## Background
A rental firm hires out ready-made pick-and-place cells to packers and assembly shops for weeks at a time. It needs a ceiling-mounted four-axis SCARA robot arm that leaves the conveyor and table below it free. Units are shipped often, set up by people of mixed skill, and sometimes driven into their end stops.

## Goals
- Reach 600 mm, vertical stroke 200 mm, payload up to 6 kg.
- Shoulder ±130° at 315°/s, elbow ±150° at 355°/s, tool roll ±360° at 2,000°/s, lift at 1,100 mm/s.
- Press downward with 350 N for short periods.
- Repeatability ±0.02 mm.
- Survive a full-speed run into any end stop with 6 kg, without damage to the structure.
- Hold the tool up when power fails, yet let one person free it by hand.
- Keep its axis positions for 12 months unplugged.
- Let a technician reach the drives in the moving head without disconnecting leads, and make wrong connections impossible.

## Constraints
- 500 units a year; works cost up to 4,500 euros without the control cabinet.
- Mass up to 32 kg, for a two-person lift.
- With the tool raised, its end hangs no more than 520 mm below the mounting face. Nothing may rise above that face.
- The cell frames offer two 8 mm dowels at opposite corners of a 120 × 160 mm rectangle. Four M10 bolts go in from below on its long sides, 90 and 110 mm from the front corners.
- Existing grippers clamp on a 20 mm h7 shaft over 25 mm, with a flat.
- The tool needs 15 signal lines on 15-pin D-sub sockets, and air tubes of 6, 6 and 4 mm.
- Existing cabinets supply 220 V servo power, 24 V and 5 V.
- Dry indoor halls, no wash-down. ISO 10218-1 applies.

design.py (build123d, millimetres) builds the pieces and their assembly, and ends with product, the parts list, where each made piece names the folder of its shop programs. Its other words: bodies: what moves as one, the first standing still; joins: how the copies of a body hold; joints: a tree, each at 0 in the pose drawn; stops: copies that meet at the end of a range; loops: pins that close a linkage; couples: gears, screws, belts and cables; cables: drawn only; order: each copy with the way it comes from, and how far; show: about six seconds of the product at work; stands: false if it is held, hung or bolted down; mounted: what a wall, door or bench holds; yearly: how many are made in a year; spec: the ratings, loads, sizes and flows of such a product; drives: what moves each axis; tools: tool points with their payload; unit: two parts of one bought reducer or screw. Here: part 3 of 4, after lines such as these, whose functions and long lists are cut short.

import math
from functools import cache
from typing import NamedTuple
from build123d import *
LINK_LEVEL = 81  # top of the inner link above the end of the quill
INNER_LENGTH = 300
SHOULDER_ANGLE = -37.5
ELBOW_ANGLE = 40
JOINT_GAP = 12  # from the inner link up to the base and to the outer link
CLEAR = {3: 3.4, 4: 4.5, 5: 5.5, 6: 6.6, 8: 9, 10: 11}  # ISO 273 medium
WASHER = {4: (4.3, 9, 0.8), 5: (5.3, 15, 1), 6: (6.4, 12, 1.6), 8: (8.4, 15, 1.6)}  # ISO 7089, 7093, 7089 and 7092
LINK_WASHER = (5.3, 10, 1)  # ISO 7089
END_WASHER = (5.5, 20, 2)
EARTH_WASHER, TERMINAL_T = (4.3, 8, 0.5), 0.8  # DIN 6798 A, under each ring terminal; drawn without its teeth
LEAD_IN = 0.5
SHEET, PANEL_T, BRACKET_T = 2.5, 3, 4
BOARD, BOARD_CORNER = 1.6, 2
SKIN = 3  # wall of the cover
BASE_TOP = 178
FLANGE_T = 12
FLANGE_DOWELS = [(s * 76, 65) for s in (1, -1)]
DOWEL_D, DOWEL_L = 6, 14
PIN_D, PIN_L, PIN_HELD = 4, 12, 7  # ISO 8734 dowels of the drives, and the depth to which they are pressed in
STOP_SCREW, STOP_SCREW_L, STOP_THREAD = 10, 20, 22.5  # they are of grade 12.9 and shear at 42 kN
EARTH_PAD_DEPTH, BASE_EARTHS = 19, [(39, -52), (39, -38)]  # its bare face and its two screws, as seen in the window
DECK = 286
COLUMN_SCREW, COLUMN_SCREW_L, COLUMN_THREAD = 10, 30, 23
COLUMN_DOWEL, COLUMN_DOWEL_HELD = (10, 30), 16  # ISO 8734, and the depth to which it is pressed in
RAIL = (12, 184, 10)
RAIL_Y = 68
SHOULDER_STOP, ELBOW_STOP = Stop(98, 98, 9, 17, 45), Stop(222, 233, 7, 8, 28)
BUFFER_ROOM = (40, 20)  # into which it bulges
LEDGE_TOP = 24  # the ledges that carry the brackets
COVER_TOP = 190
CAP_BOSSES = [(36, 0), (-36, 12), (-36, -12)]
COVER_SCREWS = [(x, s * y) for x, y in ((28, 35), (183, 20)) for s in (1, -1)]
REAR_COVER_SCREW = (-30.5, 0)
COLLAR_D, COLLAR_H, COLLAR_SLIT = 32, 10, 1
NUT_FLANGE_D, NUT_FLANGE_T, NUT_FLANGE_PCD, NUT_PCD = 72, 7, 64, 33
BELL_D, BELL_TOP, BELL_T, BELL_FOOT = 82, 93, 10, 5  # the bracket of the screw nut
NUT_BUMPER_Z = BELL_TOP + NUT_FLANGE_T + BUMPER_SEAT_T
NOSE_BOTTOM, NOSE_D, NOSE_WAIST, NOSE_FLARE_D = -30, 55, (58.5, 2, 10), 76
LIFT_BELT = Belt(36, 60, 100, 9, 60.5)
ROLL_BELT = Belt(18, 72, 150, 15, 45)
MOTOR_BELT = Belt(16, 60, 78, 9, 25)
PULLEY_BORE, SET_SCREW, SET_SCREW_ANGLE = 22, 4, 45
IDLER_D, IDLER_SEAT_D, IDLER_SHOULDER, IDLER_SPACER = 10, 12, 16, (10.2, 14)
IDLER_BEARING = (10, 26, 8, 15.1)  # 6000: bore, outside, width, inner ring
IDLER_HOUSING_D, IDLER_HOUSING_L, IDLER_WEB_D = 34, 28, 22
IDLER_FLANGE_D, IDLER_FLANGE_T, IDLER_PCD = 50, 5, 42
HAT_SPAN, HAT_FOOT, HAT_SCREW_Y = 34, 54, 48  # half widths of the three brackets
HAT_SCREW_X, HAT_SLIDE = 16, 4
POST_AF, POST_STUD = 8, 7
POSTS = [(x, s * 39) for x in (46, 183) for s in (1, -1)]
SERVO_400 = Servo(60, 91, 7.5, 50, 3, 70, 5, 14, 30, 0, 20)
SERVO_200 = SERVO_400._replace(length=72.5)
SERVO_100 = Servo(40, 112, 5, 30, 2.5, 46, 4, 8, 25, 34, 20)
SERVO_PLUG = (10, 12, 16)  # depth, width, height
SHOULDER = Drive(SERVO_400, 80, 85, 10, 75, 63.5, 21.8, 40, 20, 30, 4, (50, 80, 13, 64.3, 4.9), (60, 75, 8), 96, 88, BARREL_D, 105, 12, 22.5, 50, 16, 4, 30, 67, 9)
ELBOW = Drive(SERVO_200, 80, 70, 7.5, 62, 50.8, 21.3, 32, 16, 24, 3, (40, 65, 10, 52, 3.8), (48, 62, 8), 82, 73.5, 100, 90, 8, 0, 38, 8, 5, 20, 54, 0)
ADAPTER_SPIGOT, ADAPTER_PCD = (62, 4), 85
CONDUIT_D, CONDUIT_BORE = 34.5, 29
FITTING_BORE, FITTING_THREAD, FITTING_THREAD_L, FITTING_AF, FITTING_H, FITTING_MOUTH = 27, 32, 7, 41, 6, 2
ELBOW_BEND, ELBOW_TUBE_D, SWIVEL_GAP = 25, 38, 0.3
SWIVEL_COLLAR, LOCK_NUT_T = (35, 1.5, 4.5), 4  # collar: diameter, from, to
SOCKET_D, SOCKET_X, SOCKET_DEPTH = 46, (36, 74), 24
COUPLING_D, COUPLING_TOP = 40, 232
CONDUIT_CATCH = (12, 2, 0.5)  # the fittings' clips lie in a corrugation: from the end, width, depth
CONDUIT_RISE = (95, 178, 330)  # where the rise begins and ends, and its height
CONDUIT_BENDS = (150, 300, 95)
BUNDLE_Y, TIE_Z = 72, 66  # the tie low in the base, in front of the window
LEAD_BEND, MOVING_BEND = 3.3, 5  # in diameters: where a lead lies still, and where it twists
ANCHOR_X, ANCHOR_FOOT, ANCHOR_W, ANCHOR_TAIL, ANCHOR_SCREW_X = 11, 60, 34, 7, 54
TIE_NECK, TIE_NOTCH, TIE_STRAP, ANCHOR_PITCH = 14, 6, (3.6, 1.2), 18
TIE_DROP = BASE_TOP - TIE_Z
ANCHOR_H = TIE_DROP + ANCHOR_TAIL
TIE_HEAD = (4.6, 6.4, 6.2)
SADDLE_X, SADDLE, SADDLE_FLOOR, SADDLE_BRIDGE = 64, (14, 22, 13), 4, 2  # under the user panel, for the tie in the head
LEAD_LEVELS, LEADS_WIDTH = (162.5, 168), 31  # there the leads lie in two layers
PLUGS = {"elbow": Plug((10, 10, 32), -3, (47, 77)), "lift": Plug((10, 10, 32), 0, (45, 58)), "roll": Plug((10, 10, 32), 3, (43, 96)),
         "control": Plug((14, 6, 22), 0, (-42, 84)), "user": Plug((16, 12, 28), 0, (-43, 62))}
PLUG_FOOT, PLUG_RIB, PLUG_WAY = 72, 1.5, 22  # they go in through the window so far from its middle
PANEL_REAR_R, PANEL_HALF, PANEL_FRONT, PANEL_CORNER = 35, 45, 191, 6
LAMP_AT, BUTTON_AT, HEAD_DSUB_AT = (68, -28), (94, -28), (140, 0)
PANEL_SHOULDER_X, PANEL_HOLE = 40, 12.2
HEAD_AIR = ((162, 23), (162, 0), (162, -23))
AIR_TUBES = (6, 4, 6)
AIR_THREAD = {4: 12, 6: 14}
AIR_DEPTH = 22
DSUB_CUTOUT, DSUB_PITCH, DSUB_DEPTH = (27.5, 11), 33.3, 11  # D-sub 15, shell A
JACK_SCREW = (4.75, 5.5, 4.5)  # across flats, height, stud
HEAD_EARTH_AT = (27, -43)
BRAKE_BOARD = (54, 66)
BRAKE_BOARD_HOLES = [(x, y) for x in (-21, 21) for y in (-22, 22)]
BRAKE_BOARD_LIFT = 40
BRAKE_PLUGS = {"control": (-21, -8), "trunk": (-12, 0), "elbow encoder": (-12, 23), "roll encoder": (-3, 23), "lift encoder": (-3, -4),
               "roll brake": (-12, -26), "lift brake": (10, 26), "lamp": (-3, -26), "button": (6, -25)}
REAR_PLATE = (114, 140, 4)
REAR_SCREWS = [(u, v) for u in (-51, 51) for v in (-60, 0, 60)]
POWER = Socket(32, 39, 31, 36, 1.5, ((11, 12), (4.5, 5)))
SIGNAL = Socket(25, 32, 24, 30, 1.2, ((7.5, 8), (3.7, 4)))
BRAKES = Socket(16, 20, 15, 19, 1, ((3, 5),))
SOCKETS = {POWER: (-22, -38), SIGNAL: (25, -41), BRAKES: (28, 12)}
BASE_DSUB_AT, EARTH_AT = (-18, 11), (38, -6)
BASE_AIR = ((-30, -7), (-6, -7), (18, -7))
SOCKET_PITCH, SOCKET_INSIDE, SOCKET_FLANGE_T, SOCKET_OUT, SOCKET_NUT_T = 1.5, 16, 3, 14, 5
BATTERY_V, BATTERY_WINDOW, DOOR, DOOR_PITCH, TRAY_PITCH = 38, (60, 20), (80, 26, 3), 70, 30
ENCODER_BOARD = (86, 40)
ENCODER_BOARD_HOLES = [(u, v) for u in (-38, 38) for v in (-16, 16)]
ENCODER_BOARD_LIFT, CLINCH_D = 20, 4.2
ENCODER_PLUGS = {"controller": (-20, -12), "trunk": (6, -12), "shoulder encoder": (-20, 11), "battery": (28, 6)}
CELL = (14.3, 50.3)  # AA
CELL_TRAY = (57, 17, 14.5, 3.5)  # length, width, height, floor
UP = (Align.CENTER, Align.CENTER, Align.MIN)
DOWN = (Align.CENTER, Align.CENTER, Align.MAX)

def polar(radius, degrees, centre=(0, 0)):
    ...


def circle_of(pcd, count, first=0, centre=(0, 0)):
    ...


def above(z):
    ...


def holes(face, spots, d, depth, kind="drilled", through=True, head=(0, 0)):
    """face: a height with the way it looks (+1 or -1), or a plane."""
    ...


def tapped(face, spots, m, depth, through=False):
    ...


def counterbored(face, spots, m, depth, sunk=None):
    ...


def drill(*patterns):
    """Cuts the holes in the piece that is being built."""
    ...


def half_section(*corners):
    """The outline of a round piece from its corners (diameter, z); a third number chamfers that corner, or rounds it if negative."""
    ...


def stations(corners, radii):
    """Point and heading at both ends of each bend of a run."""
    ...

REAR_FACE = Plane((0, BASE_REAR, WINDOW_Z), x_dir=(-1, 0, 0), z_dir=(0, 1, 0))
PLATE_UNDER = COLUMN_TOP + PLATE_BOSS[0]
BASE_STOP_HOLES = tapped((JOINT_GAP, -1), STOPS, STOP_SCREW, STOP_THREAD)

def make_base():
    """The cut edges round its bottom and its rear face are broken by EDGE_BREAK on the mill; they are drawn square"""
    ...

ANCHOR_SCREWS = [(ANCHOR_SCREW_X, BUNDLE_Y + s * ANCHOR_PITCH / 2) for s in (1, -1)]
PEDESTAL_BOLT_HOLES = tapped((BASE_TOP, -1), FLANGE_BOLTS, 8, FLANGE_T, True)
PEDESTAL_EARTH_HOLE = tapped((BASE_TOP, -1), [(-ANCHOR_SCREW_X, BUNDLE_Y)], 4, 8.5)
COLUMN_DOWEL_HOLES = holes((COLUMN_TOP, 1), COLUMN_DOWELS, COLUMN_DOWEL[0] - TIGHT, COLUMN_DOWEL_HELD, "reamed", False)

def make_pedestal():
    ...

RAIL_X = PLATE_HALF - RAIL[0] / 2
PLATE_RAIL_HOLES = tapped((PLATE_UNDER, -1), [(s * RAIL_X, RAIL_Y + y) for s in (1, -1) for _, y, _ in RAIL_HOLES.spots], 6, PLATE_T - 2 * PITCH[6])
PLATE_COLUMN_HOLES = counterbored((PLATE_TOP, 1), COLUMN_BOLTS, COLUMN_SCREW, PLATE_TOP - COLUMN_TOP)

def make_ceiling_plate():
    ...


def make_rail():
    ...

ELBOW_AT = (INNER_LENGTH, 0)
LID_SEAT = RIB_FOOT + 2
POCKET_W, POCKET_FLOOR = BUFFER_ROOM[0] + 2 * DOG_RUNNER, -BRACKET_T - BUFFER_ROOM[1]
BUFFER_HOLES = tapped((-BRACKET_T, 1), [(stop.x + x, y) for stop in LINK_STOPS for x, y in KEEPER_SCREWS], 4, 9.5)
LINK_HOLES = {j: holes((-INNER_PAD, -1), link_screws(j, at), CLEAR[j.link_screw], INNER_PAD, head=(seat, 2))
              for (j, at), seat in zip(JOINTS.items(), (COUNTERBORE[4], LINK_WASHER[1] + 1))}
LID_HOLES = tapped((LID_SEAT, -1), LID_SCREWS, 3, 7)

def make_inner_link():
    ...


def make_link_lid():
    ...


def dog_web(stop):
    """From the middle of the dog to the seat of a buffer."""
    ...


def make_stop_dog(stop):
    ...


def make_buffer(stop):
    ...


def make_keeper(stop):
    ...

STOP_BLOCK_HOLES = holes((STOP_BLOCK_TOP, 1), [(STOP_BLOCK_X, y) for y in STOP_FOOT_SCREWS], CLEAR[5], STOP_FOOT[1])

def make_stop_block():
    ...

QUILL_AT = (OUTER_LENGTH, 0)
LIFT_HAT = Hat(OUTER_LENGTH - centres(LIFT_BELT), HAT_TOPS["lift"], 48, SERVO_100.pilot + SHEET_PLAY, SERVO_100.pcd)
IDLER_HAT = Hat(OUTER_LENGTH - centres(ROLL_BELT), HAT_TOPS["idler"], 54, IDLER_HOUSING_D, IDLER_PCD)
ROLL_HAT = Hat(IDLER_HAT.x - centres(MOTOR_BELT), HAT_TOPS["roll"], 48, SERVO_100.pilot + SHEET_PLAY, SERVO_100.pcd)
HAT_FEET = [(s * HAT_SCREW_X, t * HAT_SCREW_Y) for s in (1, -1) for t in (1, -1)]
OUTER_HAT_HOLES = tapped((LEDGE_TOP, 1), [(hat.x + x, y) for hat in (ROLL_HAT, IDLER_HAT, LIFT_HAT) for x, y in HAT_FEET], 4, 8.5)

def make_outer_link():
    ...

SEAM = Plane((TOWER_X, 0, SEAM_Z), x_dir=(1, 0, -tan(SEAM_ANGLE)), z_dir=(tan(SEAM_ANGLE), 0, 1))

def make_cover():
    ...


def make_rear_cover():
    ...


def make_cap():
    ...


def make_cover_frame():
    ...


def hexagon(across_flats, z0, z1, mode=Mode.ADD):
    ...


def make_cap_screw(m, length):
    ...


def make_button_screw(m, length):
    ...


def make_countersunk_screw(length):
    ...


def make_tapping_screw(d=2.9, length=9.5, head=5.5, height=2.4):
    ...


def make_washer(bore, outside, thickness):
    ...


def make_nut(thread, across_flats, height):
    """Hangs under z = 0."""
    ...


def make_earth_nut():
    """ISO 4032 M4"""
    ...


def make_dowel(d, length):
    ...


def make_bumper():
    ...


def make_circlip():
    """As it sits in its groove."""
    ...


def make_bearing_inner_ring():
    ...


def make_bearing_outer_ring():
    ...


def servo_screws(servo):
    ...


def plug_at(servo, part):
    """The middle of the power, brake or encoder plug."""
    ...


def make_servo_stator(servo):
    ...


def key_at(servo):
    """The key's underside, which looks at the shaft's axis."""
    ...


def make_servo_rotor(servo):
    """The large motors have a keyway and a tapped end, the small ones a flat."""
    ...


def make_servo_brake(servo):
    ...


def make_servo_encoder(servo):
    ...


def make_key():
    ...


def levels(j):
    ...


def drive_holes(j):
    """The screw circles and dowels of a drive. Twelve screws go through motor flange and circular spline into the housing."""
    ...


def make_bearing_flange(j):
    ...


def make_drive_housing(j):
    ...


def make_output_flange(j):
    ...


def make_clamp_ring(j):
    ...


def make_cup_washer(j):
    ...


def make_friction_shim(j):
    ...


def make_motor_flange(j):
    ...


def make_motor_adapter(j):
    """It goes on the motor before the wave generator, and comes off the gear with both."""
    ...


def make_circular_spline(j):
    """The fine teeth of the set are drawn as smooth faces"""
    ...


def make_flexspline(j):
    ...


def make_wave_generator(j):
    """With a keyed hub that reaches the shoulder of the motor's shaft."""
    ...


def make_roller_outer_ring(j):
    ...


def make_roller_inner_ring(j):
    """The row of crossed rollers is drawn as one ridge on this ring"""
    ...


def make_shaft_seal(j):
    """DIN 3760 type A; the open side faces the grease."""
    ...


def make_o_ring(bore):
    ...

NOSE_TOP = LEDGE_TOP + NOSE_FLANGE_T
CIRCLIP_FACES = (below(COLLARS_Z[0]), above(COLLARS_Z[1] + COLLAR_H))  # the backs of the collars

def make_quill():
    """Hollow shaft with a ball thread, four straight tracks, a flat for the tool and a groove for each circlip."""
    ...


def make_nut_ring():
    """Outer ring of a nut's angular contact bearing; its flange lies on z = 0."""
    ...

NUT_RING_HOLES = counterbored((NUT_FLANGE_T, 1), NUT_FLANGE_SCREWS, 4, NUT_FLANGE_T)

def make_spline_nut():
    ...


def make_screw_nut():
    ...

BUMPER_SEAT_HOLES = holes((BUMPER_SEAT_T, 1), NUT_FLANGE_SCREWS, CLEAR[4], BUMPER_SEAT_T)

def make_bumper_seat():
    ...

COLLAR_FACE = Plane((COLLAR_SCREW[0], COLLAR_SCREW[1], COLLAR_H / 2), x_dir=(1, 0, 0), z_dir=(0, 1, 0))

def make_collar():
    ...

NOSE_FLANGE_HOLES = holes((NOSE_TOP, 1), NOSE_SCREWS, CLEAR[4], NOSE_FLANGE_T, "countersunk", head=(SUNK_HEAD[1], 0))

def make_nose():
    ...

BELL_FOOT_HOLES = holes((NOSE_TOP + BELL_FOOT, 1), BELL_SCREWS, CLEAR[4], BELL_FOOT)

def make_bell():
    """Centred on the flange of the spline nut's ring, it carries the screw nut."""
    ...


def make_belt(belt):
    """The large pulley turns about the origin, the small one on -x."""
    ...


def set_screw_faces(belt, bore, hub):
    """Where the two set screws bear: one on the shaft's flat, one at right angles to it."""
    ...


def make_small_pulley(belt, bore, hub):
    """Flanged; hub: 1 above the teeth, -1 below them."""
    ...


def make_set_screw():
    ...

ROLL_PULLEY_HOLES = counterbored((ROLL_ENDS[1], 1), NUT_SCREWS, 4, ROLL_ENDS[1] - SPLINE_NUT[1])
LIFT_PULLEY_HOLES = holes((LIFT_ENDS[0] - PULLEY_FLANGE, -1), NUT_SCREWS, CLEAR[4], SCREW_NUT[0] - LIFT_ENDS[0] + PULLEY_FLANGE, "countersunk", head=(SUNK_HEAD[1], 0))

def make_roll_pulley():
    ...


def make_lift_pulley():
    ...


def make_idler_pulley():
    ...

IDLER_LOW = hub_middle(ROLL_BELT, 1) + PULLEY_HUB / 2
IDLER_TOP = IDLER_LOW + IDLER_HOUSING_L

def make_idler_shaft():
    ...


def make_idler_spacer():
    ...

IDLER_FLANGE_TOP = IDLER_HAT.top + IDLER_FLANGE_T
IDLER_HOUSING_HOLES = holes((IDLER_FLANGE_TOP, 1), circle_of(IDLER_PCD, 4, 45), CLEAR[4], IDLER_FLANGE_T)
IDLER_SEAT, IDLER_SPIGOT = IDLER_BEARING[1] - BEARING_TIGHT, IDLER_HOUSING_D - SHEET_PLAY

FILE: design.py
IDLER_HOUSING_PROFILE = ((IDLER_SEAT, IDLER_LOW, LEAD_IN), (IDLER_SPIGOT, IDLER_LOW, LEAD_IN), (IDLER_SPIGOT, IDLER_HAT.top), (IDLER_FLANGE_D, IDLER_HAT.top),
                         (IDLER_FLANGE_D, IDLER_FLANGE_TOP, LEAD_IN), (IDLER_HOUSING_D, IDLER_FLANGE_TOP), (IDLER_HOUSING_D, IDLER_TOP, LEAD_IN), (IDLER_SEAT, IDLER_TOP, LEAD_IN),
                         (IDLER_SEAT, IDLER_TOP - IDLER_BEARING[2]), (IDLER_WEB_D, IDLER_TOP - IDLER_BEARING[2]),
                         (IDLER_WEB_D, IDLER_LOW + IDLER_BEARING[2]), (IDLER_SEAT, IDLER_LOW + IDLER_BEARING[2]))


def make_idler_housing():
    with BuildPart() as housing:
        revolve(half_section(*IDLER_HOUSING_PROFILE))
        drill(IDLER_HOUSING_HOLES)
    return housing.part


def hat_holes(hat):
    patterns = [tapped((hat.top, 1), circle_of(hat.pcd, 4, 45), 4, BRACKET_T, True)]
    return patterns + [tapped((hat.top, 1), BRAKE_BOARD_HOLES, 3, BRACKET_T, True)] * (hat == IDLER_HAT)


def make_hat(hat):
    """Its slots let it slide to tension the belt."""
    foot, inner, under = LEDGE_TOP + BRACKET_T, HAT_SPAN - BRACKET_T, hat.top - BRACKET_T
    half = [(HAT_FOOT, LEDGE_TOP), (HAT_FOOT, foot), (HAT_SPAN, foot), (HAT_SPAN, hat.top), (0, hat.top), (0, under), (inner, under), (inner, LEDGE_TOP)]
    with BuildPart() as bracket:
        with BuildSketch(Plane.YZ) as section:
            Polygon(*half, align=None)
            for corners, radius in (((half[2], half[6]), BRACKET_T), ((half[3], half[7]), 2 * BRACKET_T)):
                fillet([v for v in section.vertices() if (round(v.X, 3), round(v.Y, 3)) in corners], radius)
            mirror(about=Plane.YZ)
        extrude(amount=hat.length / 2, both=True)
        with BuildSketch(above(LEDGE_TOP)):
            Circle(hat.pilot / 2)
            with Locations(*HAT_FEET):
                SlotCenterToCenter(HAT_SLIDE, CLEAR[4])
        extrude(amount=hat.top, mode=Mode.SUBTRACT)
        drill(*hat_holes(hat))
    return bracket.part


PANEL_TOP = COVER_TOP - SKIN
POST_L = PANEL_TOP - PANEL_T - LEDGE_TOP
POST_RELIEF = (3.8, 1.6)  # diameter, width
POST_HOLE = tapped((POST_L, 1), [(0, 0)], 5, 10)
POST_STUD_PROFILE = ((0, -POST_STUD), (5, -POST_STUD, LEAD_IN), (5, -POST_RELIEF[1]), (POST_RELIEF[0], -POST_RELIEF[1]), (POST_RELIEF[0], 0), (0, 0))


def make_post():
    with BuildPart() as post:
        hexagon(POST_AF, 0, POST_L)
        revolve(half_section(*POST_STUD_PROFILE))
        drill(POST_HOLE)
    return post.part


# ---------------------------------------------------------------- conduit; in the frame of the inner link

SWIVEL_TOP = FITTING_H + SWIVEL_GAP
CONDUIT_Z = DECK + SWIVEL_TOP + ELBOW_BEND
CONDUIT_CORNERS = [(SOCKET_X[1] - SOCKET_DEPTH, 0, CONDUIT_Z), (CONDUIT_RISE[0], 0, CONDUIT_Z), (CONDUIT_RISE[1], 0, CONDUIT_RISE[2]),
                   (INNER_LENGTH, 0, CONDUIT_RISE[2]), (INNER_LENGTH, 0, COUPLING_TOP - SOCKET_DEPTH)]


def catch_section(outside, floor=0):
    place, width, depth = CONDUIT_CATCH
    return half_section((CONDUIT_D - 2 * depth, floor + place), (outside, floor + place), (outside, floor + place + width), (CONDUIT_D - 2 * depth, floor + place + width))


def make_conduit():
    run = stations(CONDUIT_CORNERS, CONDUIT_BENDS)
    with BuildPart() as conduit:
        with BuildLine():
            for (start, heading), (end, turned) in zip(run, run[1:]):
                Line(start, end) if heading.get_angle(turned) < 0.01 else TangentArc(start, end, tangent=heading)
        with BuildSketch(Plane(run[0][0], z_dir=run[0][1])):
            Circle(CONDUIT_D / 2)
            Circle(CONDUIT_BORE / 2, mode=Mode.SUBTRACT)
        sweep()
        for spot, heading in (run[0], (run[-1][0], -run[-1][1])):
            revolve(Plane(spot, z_dir=heading) * catch_section(CONDUIT_D + 1), Axis(spot, heading), mode=Mode.SUBTRACT)
    return conduit.part


@cache
def make_swivel_socket():
    """M32 x 1.5; its hexagon stands on z = 0."""
    collar, low, high = SWIVEL_COLLAR
    with BuildPart() as socket:
        hexagon(FITTING_AF, 0, FITTING_H)
        Cylinder(FITTING_THREAD / 2, FITTING_THREAD_L, align=DOWN)
        revolve(half_section((0, -FITTING_THREAD_L), (FITTING_BORE, -FITTING_THREAD_L), (FITTING_BORE, low), (collar, low), (collar, high),
                             (FITTING_THREAD, high), (FITTING_THREAD, FITTING_H), (0, FITTING_H)), mode=Mode.SUBTRACT)
        fillet(socket.edges().group_by(Axis.Z)[0].sort_by(SortBy.RADIUS)[0], FITTING_MOUTH)
    return socket.part


def swivel_stem():
    collar, low, high = SWIVEL_COLLAR
    return [(FITTING_BORE, low + 0.05), (collar - 0.1, low + 0.05), (collar - 0.1, high - 0.05), (FITTING_THREAD - 0.1, high - 0.05), (FITTING_THREAD - 0.1, SWIVEL_TOP)]


def make_conduit_elbow():
    start, end = SOCKET_X
    floor = end - SOCKET_DEPTH
    with BuildPart() as elbow:
        revolve(half_section(*swivel_stem(), (FITTING_BORE, SWIVEL_TOP)))
        with BuildSketch(above(SWIVEL_TOP)):
            Circle(ELBOW_TUBE_D / 2)
            Circle(FITTING_BORE / 2, mode=Mode.SUBTRACT)
        revolve(axis=Axis((ELBOW_BEND, 0, SWIVEL_TOP), (0, 1, 0)), revolution_arc=90)
        level = Plane((0, 0, SWIVEL_TOP + ELBOW_BEND), z_dir=(1, 0, 0))
        revolve(level * half_section((FITTING_BORE, ELBOW_BEND), (ELBOW_TUBE_D, ELBOW_BEND), (SOCKET_D - 3, start + 8), (SOCKET_D - 3, floor), (SOCKET_D, floor), (SOCKET_D, floor + 10),
                                     (SOCKET_D - 3, floor + 10), (SOCKET_D - 3, end, 1), (CONDUIT_D, end), (CONDUIT_D, floor), (FITTING_BORE, floor)), Axis(level.origin, level.z_dir))
        revolve(level * catch_section(CONDUIT_D + 1, floor), Axis(level.origin, level.z_dir))
    return elbow.part


def make_conduit_coupling():
    top = COUPLING_TOP - PANEL_TOP
    with BuildPart() as coupling:
        revolve(half_section(*swivel_stem(), (COUPLING_D, SWIVEL_TOP), (COUPLING_D, top, 1.5), (CONDUIT_D, top), (CONDUIT_D, top - SOCKET_DEPTH), (FITTING_BORE, top - SOCKET_DEPTH)))
        revolve(catch_section(CONDUIT_D + 1, top - SOCKET_DEPTH))
    return coupling.part


def make_harness_anchor():
    """Screwed under the pedestal."""
    under, outer = BASE_TOP - SHEET, ANCHOR_X + SHEET
    corners = [(ANCHOR_FOOT, BASE_TOP), (ANCHOR_X, BASE_TOP), (ANCHOR_X, BASE_TOP - ANCHOR_H), (outer, BASE_TOP - ANCHOR_H), (outer, under), (ANCHOR_FOOT, under)]
    with BuildPart() as anchor:
        with BuildSketch(Plane.XZ.offset(-BUNDLE_Y)) as section:
            Polygon(*corners, align=None)
            for corner, radius in ((corners[1], 2 * SHEET), (corners[4], SHEET)):
                fillet(section.vertices().sort_by_distance((*corner, 0))[0], radius)
        extrude(amount=ANCHOR_W / 2, both=True)
        with Locations(*[(ANCHOR_X, BUNDLE_Y + s * (TIE_NECK + ANCHOR_W) / 2, BASE_TOP - TIE_DROP) for s in (1, -1)]):
            Box(4 * SHEET, ANCHOR_W, TIE_NOTCH, mode=Mode.SUBTRACT)
        drill(ANCHOR_HOLES)
    return anchor.part


ANCHOR_HOLES = holes((BASE_TOP - SHEET, -1), ANCHOR_SCREWS, CLEAR[4], SHEET)


def cable_tie(inside, head_x):
    """Drawn tight round that outline."""
    width, thickness = TIE_STRAP
    with BuildPart() as tie:
        with BuildSketch():
            add(inside)
            offset(amount=thickness)
            add(inside, mode=Mode.SUBTRACT)
        extrude(amount=width / 2, both=True)
        with Locations((head_x + TIE_HEAD[0] / 2, 0)):
            Box(*TIE_HEAD)
    return tie.part


def make_cable_tie():
    with BuildSketch() as inside:
        with BuildLine():
            Polyline(polar(ANCHOR_X, 70), (ANCHOR_X, TIE_NECK / 2 + 1.5), (ANCHOR_X + SHEET, TIE_NECK / 2), (ANCHOR_X + SHEET, -TIE_NECK / 2), (ANCHOR_X, -TIE_NECK / 2 - 1.5), polar(ANCHOR_X, -70))
            ThreePointArc(polar(ANCHOR_X, -70), (-ANCHOR_X, 0), polar(ANCHOR_X, 70))
        make_face()
    return cable_tie(inside.sketch, ANCHOR_X + SHEET)


PANEL_UNDER = PANEL_TOP - PANEL_T
HEAD_TIE_Z = sum(LEAD_LEVELS) / 2
SADDLE_HOLE = counterbored((-SADDLE[2], -1), [(0, 0)], 4, SADDLE[2], SADDLE[2] - SADDLE_FLOOR)


def make_head_tie():
    """Over the saddle's bridge and round both layers of leads."""
    half, layer = LEADS_WIDTH / 2, PANEL_UNDER - SADDLE[2] - HEAD_TIE_Z
    side = [(half, -layer), (half, layer - 2), (SADDLE[1] / 2, layer), (SADDLE[1] / 2, layer + SADDLE_BRIDGE)]
    with BuildSketch() as inside:
        Polygon(*side, *[(-y, z) for y, z in side[::-1]], align=None)
        fillet(inside.vertices().group_by(Axis.Y)[0], 2)
    return cable_tie(inside.sketch, half)


def make_tie_saddle():
    """Hangs under z = 0."""
    with BuildPart() as saddle:
        Box(*SADDLE, align=DOWN)
        with Locations((0, 0, SADDLE_BRIDGE - SADDLE[2])):
            Box(TIE_STRAP[0] + 1.4, SADDLE[1], 2 * TIE_STRAP[1], align=UP, mode=Mode.SUBTRACT)
        drill(SADDLE_HOLE)
    return saddle.part


def make_inline_plug(plug):
    """Plug and receptacle, mated, with their latch and coding rib; they stand on z = 0."""
    width, depth, length = plug.size
    with BuildPart() as pair:
        Box(width - 2, depth - 2, length, align=UP)
        with Locations((0, 0, length / 3)):
            Box(width, depth, 2 * length / 3, align=UP)
        with Locations((0, depth / 2, length / 3)):
            Box(width / 3, 3, length / 3)
        with Locations((plug.rib, -depth / 2, length / 3)):
            Box(PLUG_RIB, 2 * PLUG_RIB, 2 * length / 3, align=UP)
    return pair.part


# ---------------------------------------------------------------- panels and what they carry

def dsub_screws(at, angle):
    return circle_of(DSUB_PITCH, 2, angle, at)


def user_ports(dsub_at, dsub_angle, air):
    """The openings for the D-sub and the air unions."""
    with BuildSketch() as ports:
        with Locations(dsub_at):
            RectangleRounded(*DSUB_CUTOUT, 2, rotation=dsub_angle)
        for spot, tube in zip(air, AIR_TUBES):
            with Locations(spot):
                Circle(AIR_THREAD[tube] / 2 + 0.15)
    return ports.sketch

def user_panel_outline():
    lean = math.degrees(math.atan2(PANEL_HALF, PANEL_SHOULDER_X) + math.acos(PANEL_REAR_R / math.hypot(PANEL_SHOULDER_X, PANEL_HALF)))
    with BuildSketch() as outline:
        with BuildLine():
            ThreePointArc(polar(PANEL_REAR_R, lean), (-PANEL_REAR_R, 0), polar(PANEL_REAR_R, -lean))
            Polyline(polar(PANEL_REAR_R, -lean), (PANEL_SHOULDER_X, -PANEL_HALF), (PANEL_FRONT, -PANEL_HALF), (PANEL_FRONT, PANEL_HALF), (PANEL_SHOULDER_X, PANEL_HALF), polar(PANEL_REAR_R, lean))
        make_face()
        fillet([v for v in outline.vertices() if v.X > 0], PANEL_CORNER)
        Circle(FITTING_THREAD / 2 + 0.2, mode=Mode.SUBTRACT)
        with Locations(*POSTS):
            Circle(CLEAR[5] / 2, mode=Mode.SUBTRACT)
        with Locations(LAMP_AT, BUTTON_AT):
            Circle(PANEL_HOLE / 2, mode=Mode.SUBTRACT)
        add(user_ports(HEAD_DSUB_AT, 90, HEAD_AIR), mode=Mode.SUBTRACT)
    return outline.sketch


USER_PANEL_HOLES = tapped((PANEL_T, 1), [*dsub_screws(HEAD_DSUB_AT, 90), *COVER_SCREWS, REAR_COVER_SCREW], 3, PANEL_T, True)
USER_PANEL_SADDLE_HOLE = tapped((PANEL_T, 1), [(SADDLE_X, 0)], 4, PANEL_T, True)


def make_user_panel():
    with BuildPart() as panel:
        extrude(user_panel_outline(), PANEL_T, dir=(0, 0, 1))
        drill(USER_PANEL_HOLES, USER_PANEL_SADDLE_HOLE)
    return panel.part


DOOR_AT = (0, BATTERY_V)
DOOR_SCREWS = circle_of(DOOR_PITCH, 2)
TRAY_SCREWS = circle_of(TRAY_PITCH, 2)
STANDOFFS = [(u, BATTERY_V + v) for u, v in ENCODER_BOARD_HOLES]
CONNECTOR_PLATE_HOLES = [tapped((PANEL_T, 1), spots, m, PANEL_T, True) for spots, m in ((dsub_screws(BASE_DSUB_AT, 0) + circle_of(DOOR_PITCH, 2, 0, DOOR_AT), 3), ([EARTH_AT], 4))]


def connector_plate_outline():
    with BuildSketch() as outline:
        RectangleRounded(*REAR_PLATE)
        for spots, d in ((REAR_SCREWS, CLEAR[4]), (STANDOFFS, CLINCH_D), *[([spot], socket.thread + 0.3) for socket, spot in SOCKETS.items()]):
            with Locations(*spots):
                Circle(d / 2, mode=Mode.SUBTRACT)
        with Locations(DOOR_AT):
            RectangleRounded(*BATTERY_WINDOW, 1, mode=Mode.SUBTRACT)
        add(user_ports(BASE_DSUB_AT, 0, BASE_AIR), mode=Mode.SUBTRACT)
    return outline.sketch


def make_connector_plate():
    with BuildPart() as plate:
        extrude(connector_plate_outline(), PANEL_T)
        drill(*CONNECTOR_PLATE_HOLES)
    return plate.part


def make_battery_door():
    with BuildPart() as door:
        with BuildSketch():
            RectangleRounded(*DOOR)
            with Locations(*DOOR_SCREWS, *TRAY_SCREWS):
                Circle(CLEAR[3] / 2, mode=Mode.SUBTRACT)
        extrude(amount=PANEL_T)
    return door.part


CELL_DEPTH = CELL_TRAY[3] + CELL[0] / 2


def make_cell_tray():
    """Hangs under z = 0; its end walls carry the contacts."""
    length, width, height, floor = CELL_TRAY
    with BuildPart() as tray:
        Box(length, width, height, align=DOWN)
        with Locations((0, 0, -CELL_DEPTH)):
            Cylinder(CELL[0] / 2, CELL[1], rotation=(0, 90, 0), mode=Mode.SUBTRACT)
            Box(CELL[1], CELL[0] - 0.8, height, align=DOWN, mode=Mode.SUBTRACT)
        drill(tapped((0, 1), TRAY_SCREWS, 3, floor + 1, True))
    return tray.part


def make_cell():
    d, length = CELL
    with BuildPart() as cell:
        revolve(half_section((0, 0), (d, 0, 0.4), (d, length - 1.2, 0.4), (5.1, length - 1.2), (5.1, length), (0, length)))
    return cell.part


def make_round_socket(s):
    with BuildPart() as socket:
        revolve(half_section((0, -SOCKET_INSIDE), (s.thread, -SOCKET_INSIDE, 1), (s.thread, 0), (s.flange, 0), (s.flange, SOCKET_FLANGE_T, LEAD_IN), (s.barrel, SOCKET_FLANGE_T),
                             (s.barrel, SOCKET_OUT, LEAD_IN), (s.barrel - 3, SOCKET_OUT), (s.barrel - 3, SOCKET_FLANGE_T), (0, SOCKET_FLANGE_T)))
        with Locations((0, 0, SOCKET_FLANGE_T)):
            for radius, count in s.circles:
                with PolarLocations(radius, count):
                    Cylinder(s.pin / 2, 7, align=UP)
            with Locations((0, s.barrel / 2 - 1.5)):  # the key
                Box(2, 1.2, SOCKET_OUT - SOCKET_FLANGE_T, align=UP)
    return socket.part


@cache
def make_dsub():
    with BuildPart() as socket:
        with BuildSketch():
            RectangleRounded(DSUB_PITCH + 6, 12.5, 1)
            with Locations(*dsub_screws((0, 0), 0)):
                Circle(CLEAR[3] / 2, mode=Mode.SUBTRACT)
        extrude(amount=1)
        with BuildSketch() as shell:
            Trapezoid(24.6, 7.9, 80)
            fillet(shell.vertices(), 2)
        extrude(amount=7)
        with BuildSketch():
            RectangleRounded(DSUB_CUTOUT[0] - 0.5, DSUB_CUTOUT[1] - 0.5, 2)
        extrude(amount=-DSUB_DEPTH)
        for y, count in ((-1.42, 8), (1.42, 7)):
            with Locations((0, y, 7)):
                with GridLocations(2.74, 0, count, 1):
                    Box(1, 1, 4, align=DOWN, mode=Mode.SUBTRACT)
    return socket.part


@cache
def make_air_union(tube):
    """Bulkhead push-in union."""
    thread = AIR_THREAD[tube]
    with BuildPart() as union:
        hexagon(thread + 3, 0, 4)
        revolve(half_section((0, -AIR_DEPTH), (thread, -AIR_DEPTH, 1), (thread, 7), (tube + 3, 7), (tube + 3, 9), (tube + 6, 9), (tube + 6, 10), (0, 10)))
        Hole(tube / 2)
    return union.part


def make_lamp():
    with BuildPart() as lamp:
        revolve(half_section((0, -24), (12, -24, 0.4), (12, 0), (14, 0), (14, 2, 0.7), (8, 2), (8, 3.5, -1.4), (0, 3.5)))
    return lamp.part


def make_push_button():
    with BuildPart() as button:
        revolve(half_section((0, -18), (10, -18), (10, -12), (12, -12), (12, 0), (14, 0), (14, 1.5, 0.8), (9.2, 1.5), (9.2, 0.5), (9, 0.5), (9, 1.8, -0.25), (0, 1.8)))
        with Locations((-2.5, 0, -18), (2.5, 0, -18)):
            Box(0.5, 2.2, 5, align=DOWN)
    return button.part


@cache
def make_clinch_standoff():
    with BuildPart() as standoff:
        Cylinder(CLINCH_D / 2, ENCODER_BOARD_LIFT, align=UP)
        Hole(3 / 2)
    return standoff.part


@cache
def make_pillar(across_flats, height, stud):
    """M3, with a stud below and a tapped hole above."""
    with BuildPart() as pillar:
        hexagon(across_flats, 0, height)
        Cylinder(3 / 2, stud, align=DOWN)
        drill(tapped((height, 1), [(0, 0)], 3, min(6, height - 1.5)))
    return pillar.part


@cache
def make_ring_terminal():
    with BuildPart() as terminal:
        Cylinder(4, TERMINAL_T, align=UP)
        with Locations((0, 5)):
            Box(4, 6, TERMINAL_T, align=UP)
        Hole(2.15)
        with Locations(Plane((0, 7, 2), z_dir=(0, 1, 0))):
            Cylinder(2, 5, align=UP)
    return terminal.part


def bare_board(size, spots):
    with BuildPart() as board:
        with BuildSketch():
            RectangleRounded(*size, BOARD_CORNER)
            with Locations(*spots):
                Circle(3.2 / 2, mode=Mode.SUBTRACT)
        extrude(amount=BOARD)
    return board.part


def make_brake_board():
    return bare_board(BRAKE_BOARD, BRAKE_BOARD_HOLES)


def make_battery_board():
    return bare_board(ENCODER_BOARD, ENCODER_BOARD_HOLES)


# ---------------------------------------------------------------- where things stand

FLIP = Rot(180, 0, 0)
BASE = Pos(0, 0, LINK_LEVEL)
INNER = BASE * Rot(0, 0, SHOULDER_ANGLE - 90)
SHOULDER_SEAT = BASE * Rot(0, 0, -90)  # x runs straight ahead
ELBOW_OUTPUT = INNER * Pos(*ELBOW_AT)
OUTER = ELBOW_OUTPUT * Rot(0, 0, ELBOW_ANGLE)
HEAD = OUTER * Pos(*QUILL_AT)
ROLL_AXIS, IDLER_AXIS, LIFT_AXIS = [OUTER * Pos(hat.x, 0) for hat in (ROLL_HAT, IDLER_HAT, LIFT_HAT)]
FLAT_TURN = Rot(0, 0, SET_SCREW_ANGLE)
SHOULDER_Z, ELBOW_Z = levels(SHOULDER), levels(ELBOW)
SHOULDER_MOTOR = BASE * Pos(0, 0, SHOULDER_Z.motor) * Rot(0, 0, 90)
ELBOW_MOTOR = OUTER * Pos(0, 0, ELBOW_Z.motor)
ROLL_MOTOR = ROLL_AXIS * Pos(0, 0, ROLL_HAT.top)
LIFT_MOTOR = LIFT_AXIS * Pos(0, 0, LIFT_HAT.top) * Rot(0, 0, 180)
PANEL = OUTER * Pos(0, 0, PANEL_TOP)
BRAKE_BOARD_AT = IDLER_AXIS * Pos(0, 0, IDLER_HAT.top + BRAKE_BOARD_LIFT)
REAR = BASE * REAR_FACE.location * Pos(0, 0, PANEL_T)
BATTERY_BOARD_AT = REAR * Pos(*DOOR_AT, -ENCODER_BOARD_LIFT) * Rot(0, 180, 0)
EARTHS = [REAR * Pos(*EARTH_AT, -PANEL_T) * FLIP, OUTER * Pos(*HEAD_EARTH_AT, LEDGE_TOP) * Rot(0, 0, -45),
          *[REAR * Pos(*spot, -PANEL_T - EARTH_PAD_DEPTH) * Rot(0, 0, angle) for spot, angle in zip(BASE_EARTHS, (90, 0))],
          BASE * Pos(*PEDESTAL_EARTH_HOLE.spots[0]) * Rot(0, 180, 0)]
BEHIND = Pos(0, 0, -PANEL_T)
HEAD_DSUB, BASE_DSUB = PANEL * Pos(*HEAD_DSUB_AT) * Rot(0, 0, 90), REAR * Pos(*BASE_DSUB_AT)
HEAD_UNIONS, BASE_UNIONS = [PANEL * Pos(*spot) for spot in HEAD_AIR], [REAR * Pos(*spot) for spot in BASE_AIR]
HAT_SCREWS = [OUTER * place for place in OUTER_HAT_HOLES.places(BRACKET_T)]
COLLARS = [HEAD * Rot(0, 0, 45) * face.offset(-COLLAR_H).location for face in CIRCLIP_FACES]
BUMPER_SEAT = HEAD * Pos(0, 0, BELL_TOP + NUT_FLANGE_T)
SADDLE_AT = PANEL * BEHIND * Pos(SADDLE_X, 0)
TIE_AT = BASE * Pos(0, BUNDLE_Y, TIE_Z)
PLUG_AT = {name: BASE * Pos(*plug.at, PLUG_FOOT) for name, plug in PLUGS.items()}


def on(frame, pattern, piece, lift=0):
    """A copy of the piece in each hole of the pattern."""
    return [frame * place * piece for place in pattern.places(lift)]


def at(frame, spots, piece, z=0):
    return [frame * Pos(*spot, z) * piece for spot in spots]


def buffers(stop):
    return at(INNER, [(stop.x, s * (dog_web(stop) + stop.buffer_l / 2)) for s in (1, -1)], make_buffer(stop), POCKET_FLOOR + BUFFER_ROOM[1] / 2)


def set_screws(axis, belt, bore, hub):
    return [axis * FLAT_TURN * face.offset(SET_SCREW).location * make_set_screw() for face in set_screw_faces(belt, bore, hub)]


if __name__ == "__main__":
    shoulder, elbow, cap, button = drive_holes(SHOULDER), drive_holes(ELBOW), make_cap_screw, make_button_screw
    rail, dowel, pin, post, collar, key = make_rail(), make_dowel(DOWEL_D, DOWEL_L), make_dowel(PIN_D, PIN_L), make_post(), make_collar(), make_key()
    end_washer, stop_screw, small_shaft = make_washer(*END_WASHER), cap(STOP_SCREW, STOP_SCREW_L), SERVO_100.shaft
    assembly = Compound(children=[
        BASE * make_base(),  # Base-1
        BASE * make_pedestal(),  # Pedestal-1
        BASE * make_ceiling_plate(),  # Ceiling plate-1
        *at(BASE, [(RAIL_X, RAIL_Y), (-RAIL_X, RAIL_Y)], rail, PLATE_UNDER - RAIL[2]),  # Rail
        *on(BASE, PLATE_RAIL_HOLES, make_washer(*WASHER[6]), RAIL[2]),  # Rail washer
        *on(BASE, PLATE_RAIL_HOLES, cap(6, 20), RAIL[2] + WASHER[6][2]),  # Rail screw
        *on(BASE, PLATE_COLUMN_HOLES, cap(COLUMN_SCREW, COLUMN_SCREW_L)),  # Column screw
        *on(BASE, COLUMN_DOWEL_HOLES, make_dowel(*COLUMN_DOWEL), -COLUMN_DOWEL_HELD),  # Column dowel
        *at(BASE, FLANGE_DOWELS, dowel, BASE_TOP - DOWEL_L / 2 - 1),  # Dowel
        *on(BASE, PEDESTAL_BOLT_HOLES, make_washer(*WASHER[8]), FLANGE_T),  # Pedestal washer
        *on(BASE, PEDESTAL_BOLT_HOLES, cap(8, 25), FLANGE_T + WASHER[8][2]),  # Pedestal screw
        *on(BASE, BASE_STOP_HOLES, stop_screw),  # Shoulder stop screw
        BASE * make_harness_anchor(),  # Harness anchor-1
        *on(BASE, ANCHOR_HOLES, cap(4, 8)),  # Anchor screw
        TIE_AT * make_cable_tie(),  # Cable tie-1
        BASE * Pos(0, 0, DECK) * make_swivel_socket(),  # Conduit elbow socket-1
        PLUG_AT["elbow"] * make_inline_plug(PLUGS["elbow"]),  # Elbow lead plug-1
        PLUG_AT["lift"] * make_inline_plug(PLUGS["lift"]),  # Lift lead plug-1
        PLUG_AT["roll"] * make_inline_plug(PLUGS["roll"]),  # Roll lead plug-1
        PLUG_AT["control"] * make_inline_plug(PLUGS["control"]),  # Control lead plug-1
        PLUG_AT["user"] * make_inline_plug(PLUGS["user"]),  # User lead plug-1

        REAR * BEHIND * make_connector_plate(),  # Connector plate-1
        *at(REAR, REAR_SCREWS, button(4, 10)),  # Connector plate screw
        REAR * Pos(*SOCKETS[POWER]) * make_round_socket(POWER),  # Power socket-1
        REAR * Pos(*SOCKETS[POWER]) * BEHIND * make_nut(POWER.thread, POWER.nut, SOCKET_NUT_T),  # Power socket nut-1
        REAR * Pos(*SOCKETS[SIGNAL]) * make_round_socket(SIGNAL),  # Signal socket-1
        REAR * Pos(*SOCKETS[SIGNAL]) * BEHIND * make_nut(SIGNAL.thread, SIGNAL.nut, SOCKET_NUT_T),  # Socket nut-1
        REAR * Pos(*SOCKETS[BRAKES]) * make_round_socket(BRAKES),  # Brake socket-1
        REAR * Pos(*SOCKETS[BRAKES]) * BEHIND * make_nut(BRAKES.thread, BRAKES.nut, SOCKET_NUT_T),  # Brake socket nut-1
        *[place * make_dsub() for place in (BASE_DSUB, HEAD_DSUB)],  # User socket
        *[copy for place in (BASE_DSUB, HEAD_DSUB) for copy in at(place, dsub_screws((0, 0), 0), make_pillar(*JACK_SCREW), 1)],  # User socket screw
        *[place * make_air_union(6) for place in BASE_UNIONS[::2] + HEAD_UNIONS[::2]],  # Large air union
        *[place * BEHIND * make_nut(AIR_THREAD[6], 17, 4) for place in BASE_UNIONS[::2] + HEAD_UNIONS[::2]],  # Large union nut
        *[place * make_air_union(4) for place in (BASE_UNIONS[1], HEAD_UNIONS[1])],  # Small air union
        *[place * BEHIND * make_nut(AIR_THREAD[4], 15, 4) for place in (BASE_UNIONS[1], HEAD_UNIONS[1])],  # Small union nut
        *[place * make_washer(*EARTH_WASHER) for place in EARTHS],  # Earth washer
        *[place * Pos(0, 0, EARTH_WASHER[2]) * make_ring_terminal() for place in EARTHS],  # Earth terminal
        *[place * Pos(0, 0, EARTH_WASHER[2] + TERMINAL_T) * button(4, 8) for place in EARTHS],  # Earth screw
        REAR * Pos(*EARTH_AT) * make_earth_nut(),  # Earth nut-1
        *[REAR * Pos(*spot) * FLIP * make_clinch_standoff() for spot in STANDOFFS],  # Clinch standoff
        BATTERY_BOARD_AT * make_battery_board(),  # Battery board-1
        *at(BATTERY_BOARD_AT, ENCODER_BOARD_HOLES, button(3, 6), BOARD),  # Battery board screw
        REAR * Pos(*DOOR_AT) * make_battery_door(),  # Battery door-1
        *at(REAR * Pos(*DOOR_AT), DOOR_SCREWS, button(3, 6), PANEL_T),  # Door screw
        REAR * Pos(*DOOR_AT) * make_cell_tray(),  # Cell holder-1
        *at(REAR * Pos(*DOOR_AT), TRAY_SCREWS, button(3, 6), PANEL_T),  # Cell holder screw
        REAR * Pos(-CELL[1] / 2, BATTERY_V, -CELL_DEPTH) * Rot(0, 90, 0) * make_cell(),  # Encoder cell-1

        SHOULDER_SEAT * make_bearing_flange(SHOULDER),  # Shoulder bearing flange-1
        *on(BASE, shoulder["flange to casting"], cap(4, 16)),  # Shoulder flange screw
        *on(BASE, shoulder["flange to housing"], cap(4, 12)),  # Shoulder housing screw
        BASE * make_shaft_seal(SHOULDER),  # Shoulder seal-1
        BASE * Pos(0, 0, JOINT_GAP + 0.4) * make_o_ring(SHOULDER.bearing[1]),  # Shoulder flange O-ring-1
        SHOULDER_SEAT * make_drive_housing(SHOULDER),  # Shoulder housing-1
        *on(SHOULDER_SEAT, shoulder["housing pin"], pin, -PIN_HELD),  # Shoulder housing dowel
        BASE * make_roller_outer_ring(SHOULDER),  # Shoulder bearing outer ring-1
        BASE * make_circular_spline(SHOULDER),  # Shoulder circular spline-1
        *[BASE * Pos(0, 0, z) * make_o_ring(SHOULDER.o_ring) for z in (SHOULDER_Z.seat - 0.25, SHOULDER_Z.spline_top + 0.25)],  # Shoulder O-ring
        BASE * make_motor_flange(SHOULDER),  # Shoulder motor flange-1
        *on(BASE, shoulder["motor flange"], cap(4, 25)),  # Shoulder motor flange screw
        BASE * make_motor_adapter(SHOULDER),  # Shoulder motor adapter-1
        BASE * Pos(0, 0, SHOULDER_Z.lid - 0.4) * make_o_ring(ADAPTER_SPIGOT[0]),  # Shoulder adapter O-ring-1
        BASE * Pos(0, 0, SHOULDER_Z.motor - 0.4) * make_o_ring(SERVO_400.pilot),  # Shoulder pilot O-ring-1
        *on(BASE, shoulder["adapter"], cap(4, 16)),  # Shoulder adapter screw
        SHOULDER_MOTOR * make_servo_stator(SERVO_400),  # Shoulder motor stator-1
        SHOULDER_MOTOR * make_servo_encoder(SERVO_400),  # Shoulder motor encoder-1
        *on(SHOULDER_MOTOR, servo_screws(SERVO_400), cap(5, 16)),  # Shoulder motor screw
        BASE * Pos(0, 0, SHOULDER_Z.motor) * make_servo_rotor(SERVO_400),  # Shoulder motor rotor-1
        BASE * Pos(0, 0, SHOULDER_Z.motor) * key_at(SERVO_400).location * key,  # Shoulder key-1
        BASE * make_wave_generator(SHOULDER),  # Shoulder wave generator-1
        BASE * Pos(0, 0, SHOULDER_Z.seat) * FLIP * end_washer,  # Shoulder end washer-1
        BASE * Pos(0, 0, SHOULDER_Z.seat - END_WASHER[2]) * FLIP * cap(5, 12),  # Shoulder end screw-1
        INNER * make_output_flange(SHOULDER),  # Shoulder output flange-1
        *on(INNER, shoulder["output pin"], pin, -PIN_HELD),  # Shoulder link dowel
        INNER * make_roller_inner_ring(SHOULDER),  # Shoulder bearing inner ring-1
        INNER * make_clamp_ring(SHOULDER),  # Shoulder clamp ring-1
        INNER * Pos(0, 0, SHOULDER_Z.flange_top) * make_friction_shim(SHOULDER),  # Shoulder friction shim-1
        INNER * make_flexspline(SHOULDER),  # Shoulder flexspline-1
        INNER * Pos(0, 0, SHOULDER_Z.boss_top) * make_cup_washer(SHOULDER),  # Shoulder cup washer-1
        *on(INNER, shoulder["cup"], cap(4, 16)),  # Shoulder cup screw

        INNER * make_inner_link(),  # Inner link-1
        *on(INNER, LINK_HOLES[SHOULDER], cap(4, 20)),  # Shoulder link screw
        *on(INNER, LINK_HOLES[ELBOW], make_washer(*LINK_WASHER)),  # Elbow link washer
        *on(INNER, LINK_HOLES[ELBOW], cap(5, 20), LINK_WASHER[2]),  # Elbow link screw
        INNER * Pos(0, 0, LID_SEAT - SHEET) * make_link_lid(),  # Link lid-1
        *on(INNER, LID_HOLES, button(3, 8), SHEET),  # Lid screw
        INNER * Pos(SHOULDER_STOP.x, 0) * make_stop_dog(SHOULDER_STOP),  # Shoulder stop dog-1
        *buffers(SHOULDER_STOP),  # Shoulder buffer
        INNER * Pos(SHOULDER_STOP.x, 0, -BRACKET_T) * make_keeper(SHOULDER_STOP),  # Shoulder keeper-1
        INNER * Pos(ELBOW_STOP.x, 0) * make_stop_dog(ELBOW_STOP),  # Elbow stop dog-1
        *buffers(ELBOW_STOP),  # Buffer
        INNER * Pos(ELBOW_STOP.x, 0, -BRACKET_T) * make_keeper(ELBOW_STOP),  # Elbow keeper-1
        *on(INNER, BUFFER_HOLES, make_countersunk_screw(12), BRACKET_T),  # Buffer screw

        ELBOW_OUTPUT * make_output_flange(ELBOW),  # Elbow output flange-1
        *on(ELBOW_OUTPUT, elbow["output pin"], pin, -PIN_HELD),  # Elbow link dowel
        ELBOW_OUTPUT * make_roller_inner_ring(ELBOW),  # Elbow bearing inner ring-1
        ELBOW_OUTPUT * make_clamp_ring(ELBOW),  # Elbow clamp ring-1
        ELBOW_OUTPUT * Pos(0, 0, ELBOW_Z.flange_top) * make_friction_shim(ELBOW),  # Elbow friction shim-1
        ELBOW_OUTPUT * make_flexspline(ELBOW),  # Elbow flexspline-1
        ELBOW_OUTPUT * Pos(0, 0, ELBOW_Z.boss_top) * make_cup_washer(ELBOW),  # Elbow cup washer-1
        *on(ELBOW_OUTPUT, elbow["cup"], cap(3, 16)),  # Elbow cup screw
        OUTER * make_bearing_flange(ELBOW),  # Elbow bearing flange-1
        *on(OUTER, elbow["flange to casting"], cap(4, 16)),  # Elbow flange screw
        *on(OUTER, elbow["flange to housing"], cap(4, 12)),  # Elbow housing screw
        OUTER * make_shaft_seal(ELBOW),  # Elbow seal-1
        OUTER * Pos(0, 0, JOINT_GAP + 0.4) * make_o_ring(ELBOW.bearing[1]),  # Elbow flange O-ring-1
        OUTER * make_drive_housing(ELBOW),  # Elbow housing-1
        *on(OUTER, elbow["housing pin"], pin, -PIN_HELD),  # Elbow housing dowel
        OUTER * make_roller_outer_ring(ELBOW),  # Elbow bearing outer ring-1
        OUTER * make_circular_spline(ELBOW),  # Elbow circular spline-1
        *[OUTER * Pos(0, 0, z) * make_o_ring(ELBOW.o_ring) for z in (ELBOW_Z.seat - 0.25, ELBOW_Z.spline_top + 0.25)],  # Elbow O-ring
        OUTER * make_motor_flange(ELBOW),  # Elbow motor flange-1
        *on(OUTER, elbow["motor flange"], cap(3, 35)),  # Elbow motor flange screw
        OUTER * Pos(0, 0, ELBOW_Z.motor - 0.4) * make_o_ring(SERVO_200.pilot),  # Elbow pilot O-ring-1
        ELBOW_MOTOR * make_servo_stator(SERVO_200),  # Elbow motor stator-1
        ELBOW_MOTOR * make_servo_encoder(SERVO_200),  # Elbow motor encoder-1
        *on(ELBOW_MOTOR, servo_screws(SERVO_200), cap(5, 16)),  # Elbow motor screw
        ELBOW_MOTOR * make_servo_rotor(SERVO_200),  # Elbow motor rotor-1
        ELBOW_MOTOR * key_at(SERVO_200).location * key,  # Elbow key-1
        OUTER * make_wave_generator(ELBOW),  # Elbow wave generator-1
        OUTER * Pos(0, 0, ELBOW_Z.seat) * FLIP * end_washer,  # Elbow end washer-1
        OUTER * Pos(0, 0, ELBOW_Z.seat - END_WASHER[2]) * FLIP * cap(5, 12),  # Elbow end screw-1

        OUTER * make_outer_link(),  # Outer link-1
        OUTER * make_stop_block(),  # Stop block-1
        *on(OUTER, STOP_BLOCK_HOLES, cap(5, 16)),  # Stop block screw
        HEAD * make_nose(),  # Nose-1
        *on(HEAD, NOSE_FLANGE_HOLES, make_countersunk_screw(10)),  # Nose screw
        HEAD * Pos(0, 0, NOSE_BOTTOM) * make_bumper(),  # Nose bumper-1
        HEAD * Pos(0, 0, NOSE_TOP) * make_nut_ring(),  # Spline nut bearing ring-1
        *on(HEAD * Pos(0, 0, NOSE_TOP), NUT_RING_HOLES, cap(4, 10)),  # Spline nut screw
        HEAD * make_spline_nut(),  # Spline nut-1
        HEAD * make_roll_pulley(),  # Roll pulley-1
        *on(HEAD, ROLL_PULLEY_HOLES, cap(4, 16)),  # Roll pulley screw
        HEAD * make_bell(),  # Bell bracket-1
        *on(HEAD, BELL_FOOT_HOLES, cap(4, 16)),  # Bell screw
        HEAD * Pos(0, 0, BELL_TOP) * make_nut_ring(),  # Screw nut bearing ring-1
        BUMPER_SEAT * make_bumper_seat(),  # Bumper seat-1
        *on(BUMPER_SEAT, BUMPER_SEAT_HOLES, cap(4, 20)),  # Screw nut screw
        HEAD * make_screw_nut(),  # Screw nut-1
        HEAD * Pos(0, 0, NUT_BUMPER_Z) * make_bumper(),  # Nut bumper-1
        HEAD * make_lift_pulley(),  # Lift pulley-1
        *on(HEAD, LIFT_PULLEY_HOLES, make_countersunk_screw(12)),  # Lift pulley screw
        HEAD * make_quill(),  # Quill-1
        *[place * collar for place in COLLARS],  # Collar
        *[place * COLLAR_FACE.location * cap(3, 10) for place in COLLARS],  # Collar screw
        *[HEAD * face.location * make_circlip() for face in CIRCLIP_FACES],  # Quill circlip

        LIFT_AXIS * make_hat(LIFT_HAT),  # Lift motor bracket-1
        LIFT_MOTOR * make_servo_stator(SERVO_100),  # Lift motor stator-1
        LIFT_MOTOR * make_servo_brake(SERVO_100),  # Lift motor brake-1
        LIFT_MOTOR * make_servo_encoder(SERVO_100),  # Lift motor encoder-1
        *on(LIFT_MOTOR, servo_screws(SERVO_100), cap(4, 10)),  # Lift motor screw
        LIFT_AXIS * Pos(0, 0, LIFT_HAT.top) * FLAT_TURN * make_servo_rotor(SERVO_100),  # Lift motor rotor-1
        LIFT_AXIS * FLAT_TURN * make_small_pulley(LIFT_BELT, small_shaft, -1),  # Lift motor pulley-1
        *set_screws(LIFT_AXIS, LIFT_BELT, small_shaft, -1),  # Lift set screw
        HEAD * make_belt(LIFT_BELT),  # Lift belt-1
        IDLER_AXIS * make_hat(IDLER_HAT),  # Idler bracket-1
        IDLER_AXIS * make_idler_housing(),  # Idler housing-1
        *on(IDLER_AXIS, IDLER_HOUSING_HOLES, cap(4, 10)),  # Idler housing screw
        *[IDLER_AXIS * Pos(0, 0, z) * make_bearing_outer_ring() for z in (IDLER_LOW, IDLER_TOP - IDLER_BEARING[2])],  # Idler bearing outer ring
        *[IDLER_AXIS * Pos(0, 0, z) * make_bearing_inner_ring() for z in (IDLER_LOW, IDLER_TOP - IDLER_BEARING[2])],  # Idler bearing inner ring
        IDLER_AXIS * FLAT_TURN * make_idler_shaft(),  # Idler shaft-1
        IDLER_AXIS * make_idler_spacer(),  # Idler spacer-1
        IDLER_AXIS * make_idler_pulley(),  # Idler pulley-1
        IDLER_AXIS * FLAT_TURN * make_small_pulley(ROLL_BELT, IDLER_D, 1),  # Idler pinion pulley-1
        *set_screws(IDLER_AXIS, ROLL_BELT, IDLER_D, 1),  # Idler set screw
        IDLER_AXIS * Pos(0, 0, IDLER_TOP) * make_washer(*WASHER[5]),  # Idler washer-1
        IDLER_AXIS * Pos(0, 0, IDLER_TOP + WASHER[5][2]) * cap(5, 10),  # Idler end screw-1
        HEAD * make_belt(ROLL_BELT),  # Roll belt-1
        ROLL_AXIS * make_hat(ROLL_HAT),  # Roll motor bracket-1
        ROLL_MOTOR * make_servo_stator(SERVO_100),  # Roll motor stator-1
        ROLL_MOTOR * make_servo_brake(SERVO_100),  # Roll motor brake-1
        ROLL_MOTOR * make_servo_encoder(SERVO_100),  # Roll motor encoder-1
        *on(ROLL_MOTOR, servo_screws(SERVO_100), cap(4, 10)),  # Roll motor screw
        ROLL_MOTOR * FLAT_TURN * make_servo_rotor(SERVO_100),  # Roll motor rotor-1
        ROLL_AXIS * FLAT_TURN * make_small_pulley(MOTOR_BELT, small_shaft, 1),  # Roll motor pulley-1
        *set_screws(ROLL_AXIS, MOTOR_BELT, small_shaft, 1),  # Roll set screw
        IDLER_AXIS * make_belt(MOTOR_BELT),  # Roll motor belt-1
        *[place * make_washer(*WASHER[4]) for place in HAT_SCREWS],  # Bracket washer
        *[place * Pos(0, 0, WASHER[4][2]) * cap(4, 12) for place in HAT_SCREWS],  # Bracket screw
        *at(IDLER_AXIS, BRAKE_BOARD_HOLES, make_pillar(5.5, BRAKE_BOARD_LIFT, 6), IDLER_HAT.top),  # Board standoff
        BRAKE_BOARD_AT * make_brake_board(),  # Brake board-1
        *at(BRAKE_BOARD_AT, BRAKE_BOARD_HOLES, button(3, 6), BOARD),  # Brake board screw

        *at(OUTER, POSTS, post, LEDGE_TOP),  # Post
        OUTER * make_cover_frame(),  # Cover frame-1
        OUTER * make_cover(),  # Cover-1
        *at(OUTER, COVER_SCREWS, button(3, 6), COVER_TOP),  # Cover screw
        OUTER * make_rear_cover(),  # Rear cover-1
        OUTER * Pos(*REAR_COVER_SCREW, COVER_TOP) * button(3, 6),  # Rear cover screw-1
        OUTER * SEAM.location * make_cap(),  # Cap-1
        *[OUTER * SEAM.location * Pos(*spot, -SKIN) * FLIP * make_tapping_screw() for spot in CAP_BOSSES],  # Cap screw
        PANEL * BEHIND * make_user_panel(),  # User panel-1
        *at(PANEL, POSTS, button(5, 10)),  # User panel screw

        SADDLE_AT * make_tie_saddle(),  # Tie saddle-1
        *on(SADDLE_AT, SADDLE_HOLE, button(4, 8)),  # Saddle screw
        OUTER * Plane.YZ.offset(SADDLE_X).location * Pos(0, HEAD_TIE_Z) * make_head_tie(),  # Head cable tie-1
        PANEL * Pos(*LAMP_AT) * make_lamp(),  # Ready lamp-1
        PANEL * Pos(*LAMP_AT) * BEHIND * make_nut(12, 15, 2.5),  # Lamp nut-1
        PANEL * Pos(*BUTTON_AT) * make_push_button(),  # Brake button-1
        PANEL * Pos(*BUTTON_AT) * BEHIND * make_nut(12, 14, 3),  # Button nut-1
        PANEL * make_swivel_socket(),  # Conduit coupling socket-1
        PANEL * BEHIND * make_nut(FITTING_THREAD, FITTING_AF, LOCK_NUT_T),  # Conduit lock nut-1
        ELBOW_OUTPUT * Pos(0, 0, PANEL_TOP) * make_conduit_coupling(),  # Conduit coupling-1
        INNER * make_conduit(),  # Conduit-1
        INNER * Pos(0, 0, DECK) * make_conduit_elbow(),  # Conduit elbow-1
    ])


# ---------------------------------------------------------------- leads

def point(frame, *spot):
    return (frame * Pos(*spot)).position


def way(frame, *direction):
    return list(point(frame, *direction) - frame.position)


def run_of(body, corners, d, moving=0):
    """moving: how many of its first bends twist."""
    radii = (MOVING_BEND * d,) * moving + (LEAD_BEND * d,) * len(corners)
    return [[body, list(spot), list(heading)] for spot, heading in stations(corners, radii)]


def in_head(*corners):
    return [point(OUTER, *corner) for corner in corners]


def in_base(*corners):
    return [point(BASE, *corner) for corner in corners]


def lead(body, d, finish, *corners):
    return {"d": d, "finish": finish, "through": run_of(body, corners, d)}


# Each of these gives a straight end of a lead: the corner so far out, then the contact.

def onto_brake_board(name, height):
    return [point(BRAKE_BOARD_AT, *BRAKE_PLUGS[name], BOARD + z) for z in (height, 0)]


def onto_battery_board(name, height):
    return [point(BATTERY_BOARD_AT, *ENCODER_PLUGS[name], BOARD + z) for z in (height, 0)]


def under(frame, depth, drop):
    return [point(frame, 0, 0, -depth - drop), point(frame, 0, 0, -depth)]


def onto_motor(motor, servo, part, face, length):
    """face: of the motor's plug."""
    frame = motor * plug_at(servo, part) * Pos(*[f * size / 2 for f, size in zip(face, SERVO_PLUG)])
    return [point(frame, *[f * length for f in face]), frame.position]


def behind_socket(socket, u, v, length):
    return under(REAR * Pos(*SOCKETS[socket]) * Pos(u, v), SOCKET_INSIDE, length)


def onto_terminal(k, length):
    return [point(EARTHS[k], 0, 12 + y, EARTH_WASHER[2] + 2) for y in (length, 0)]
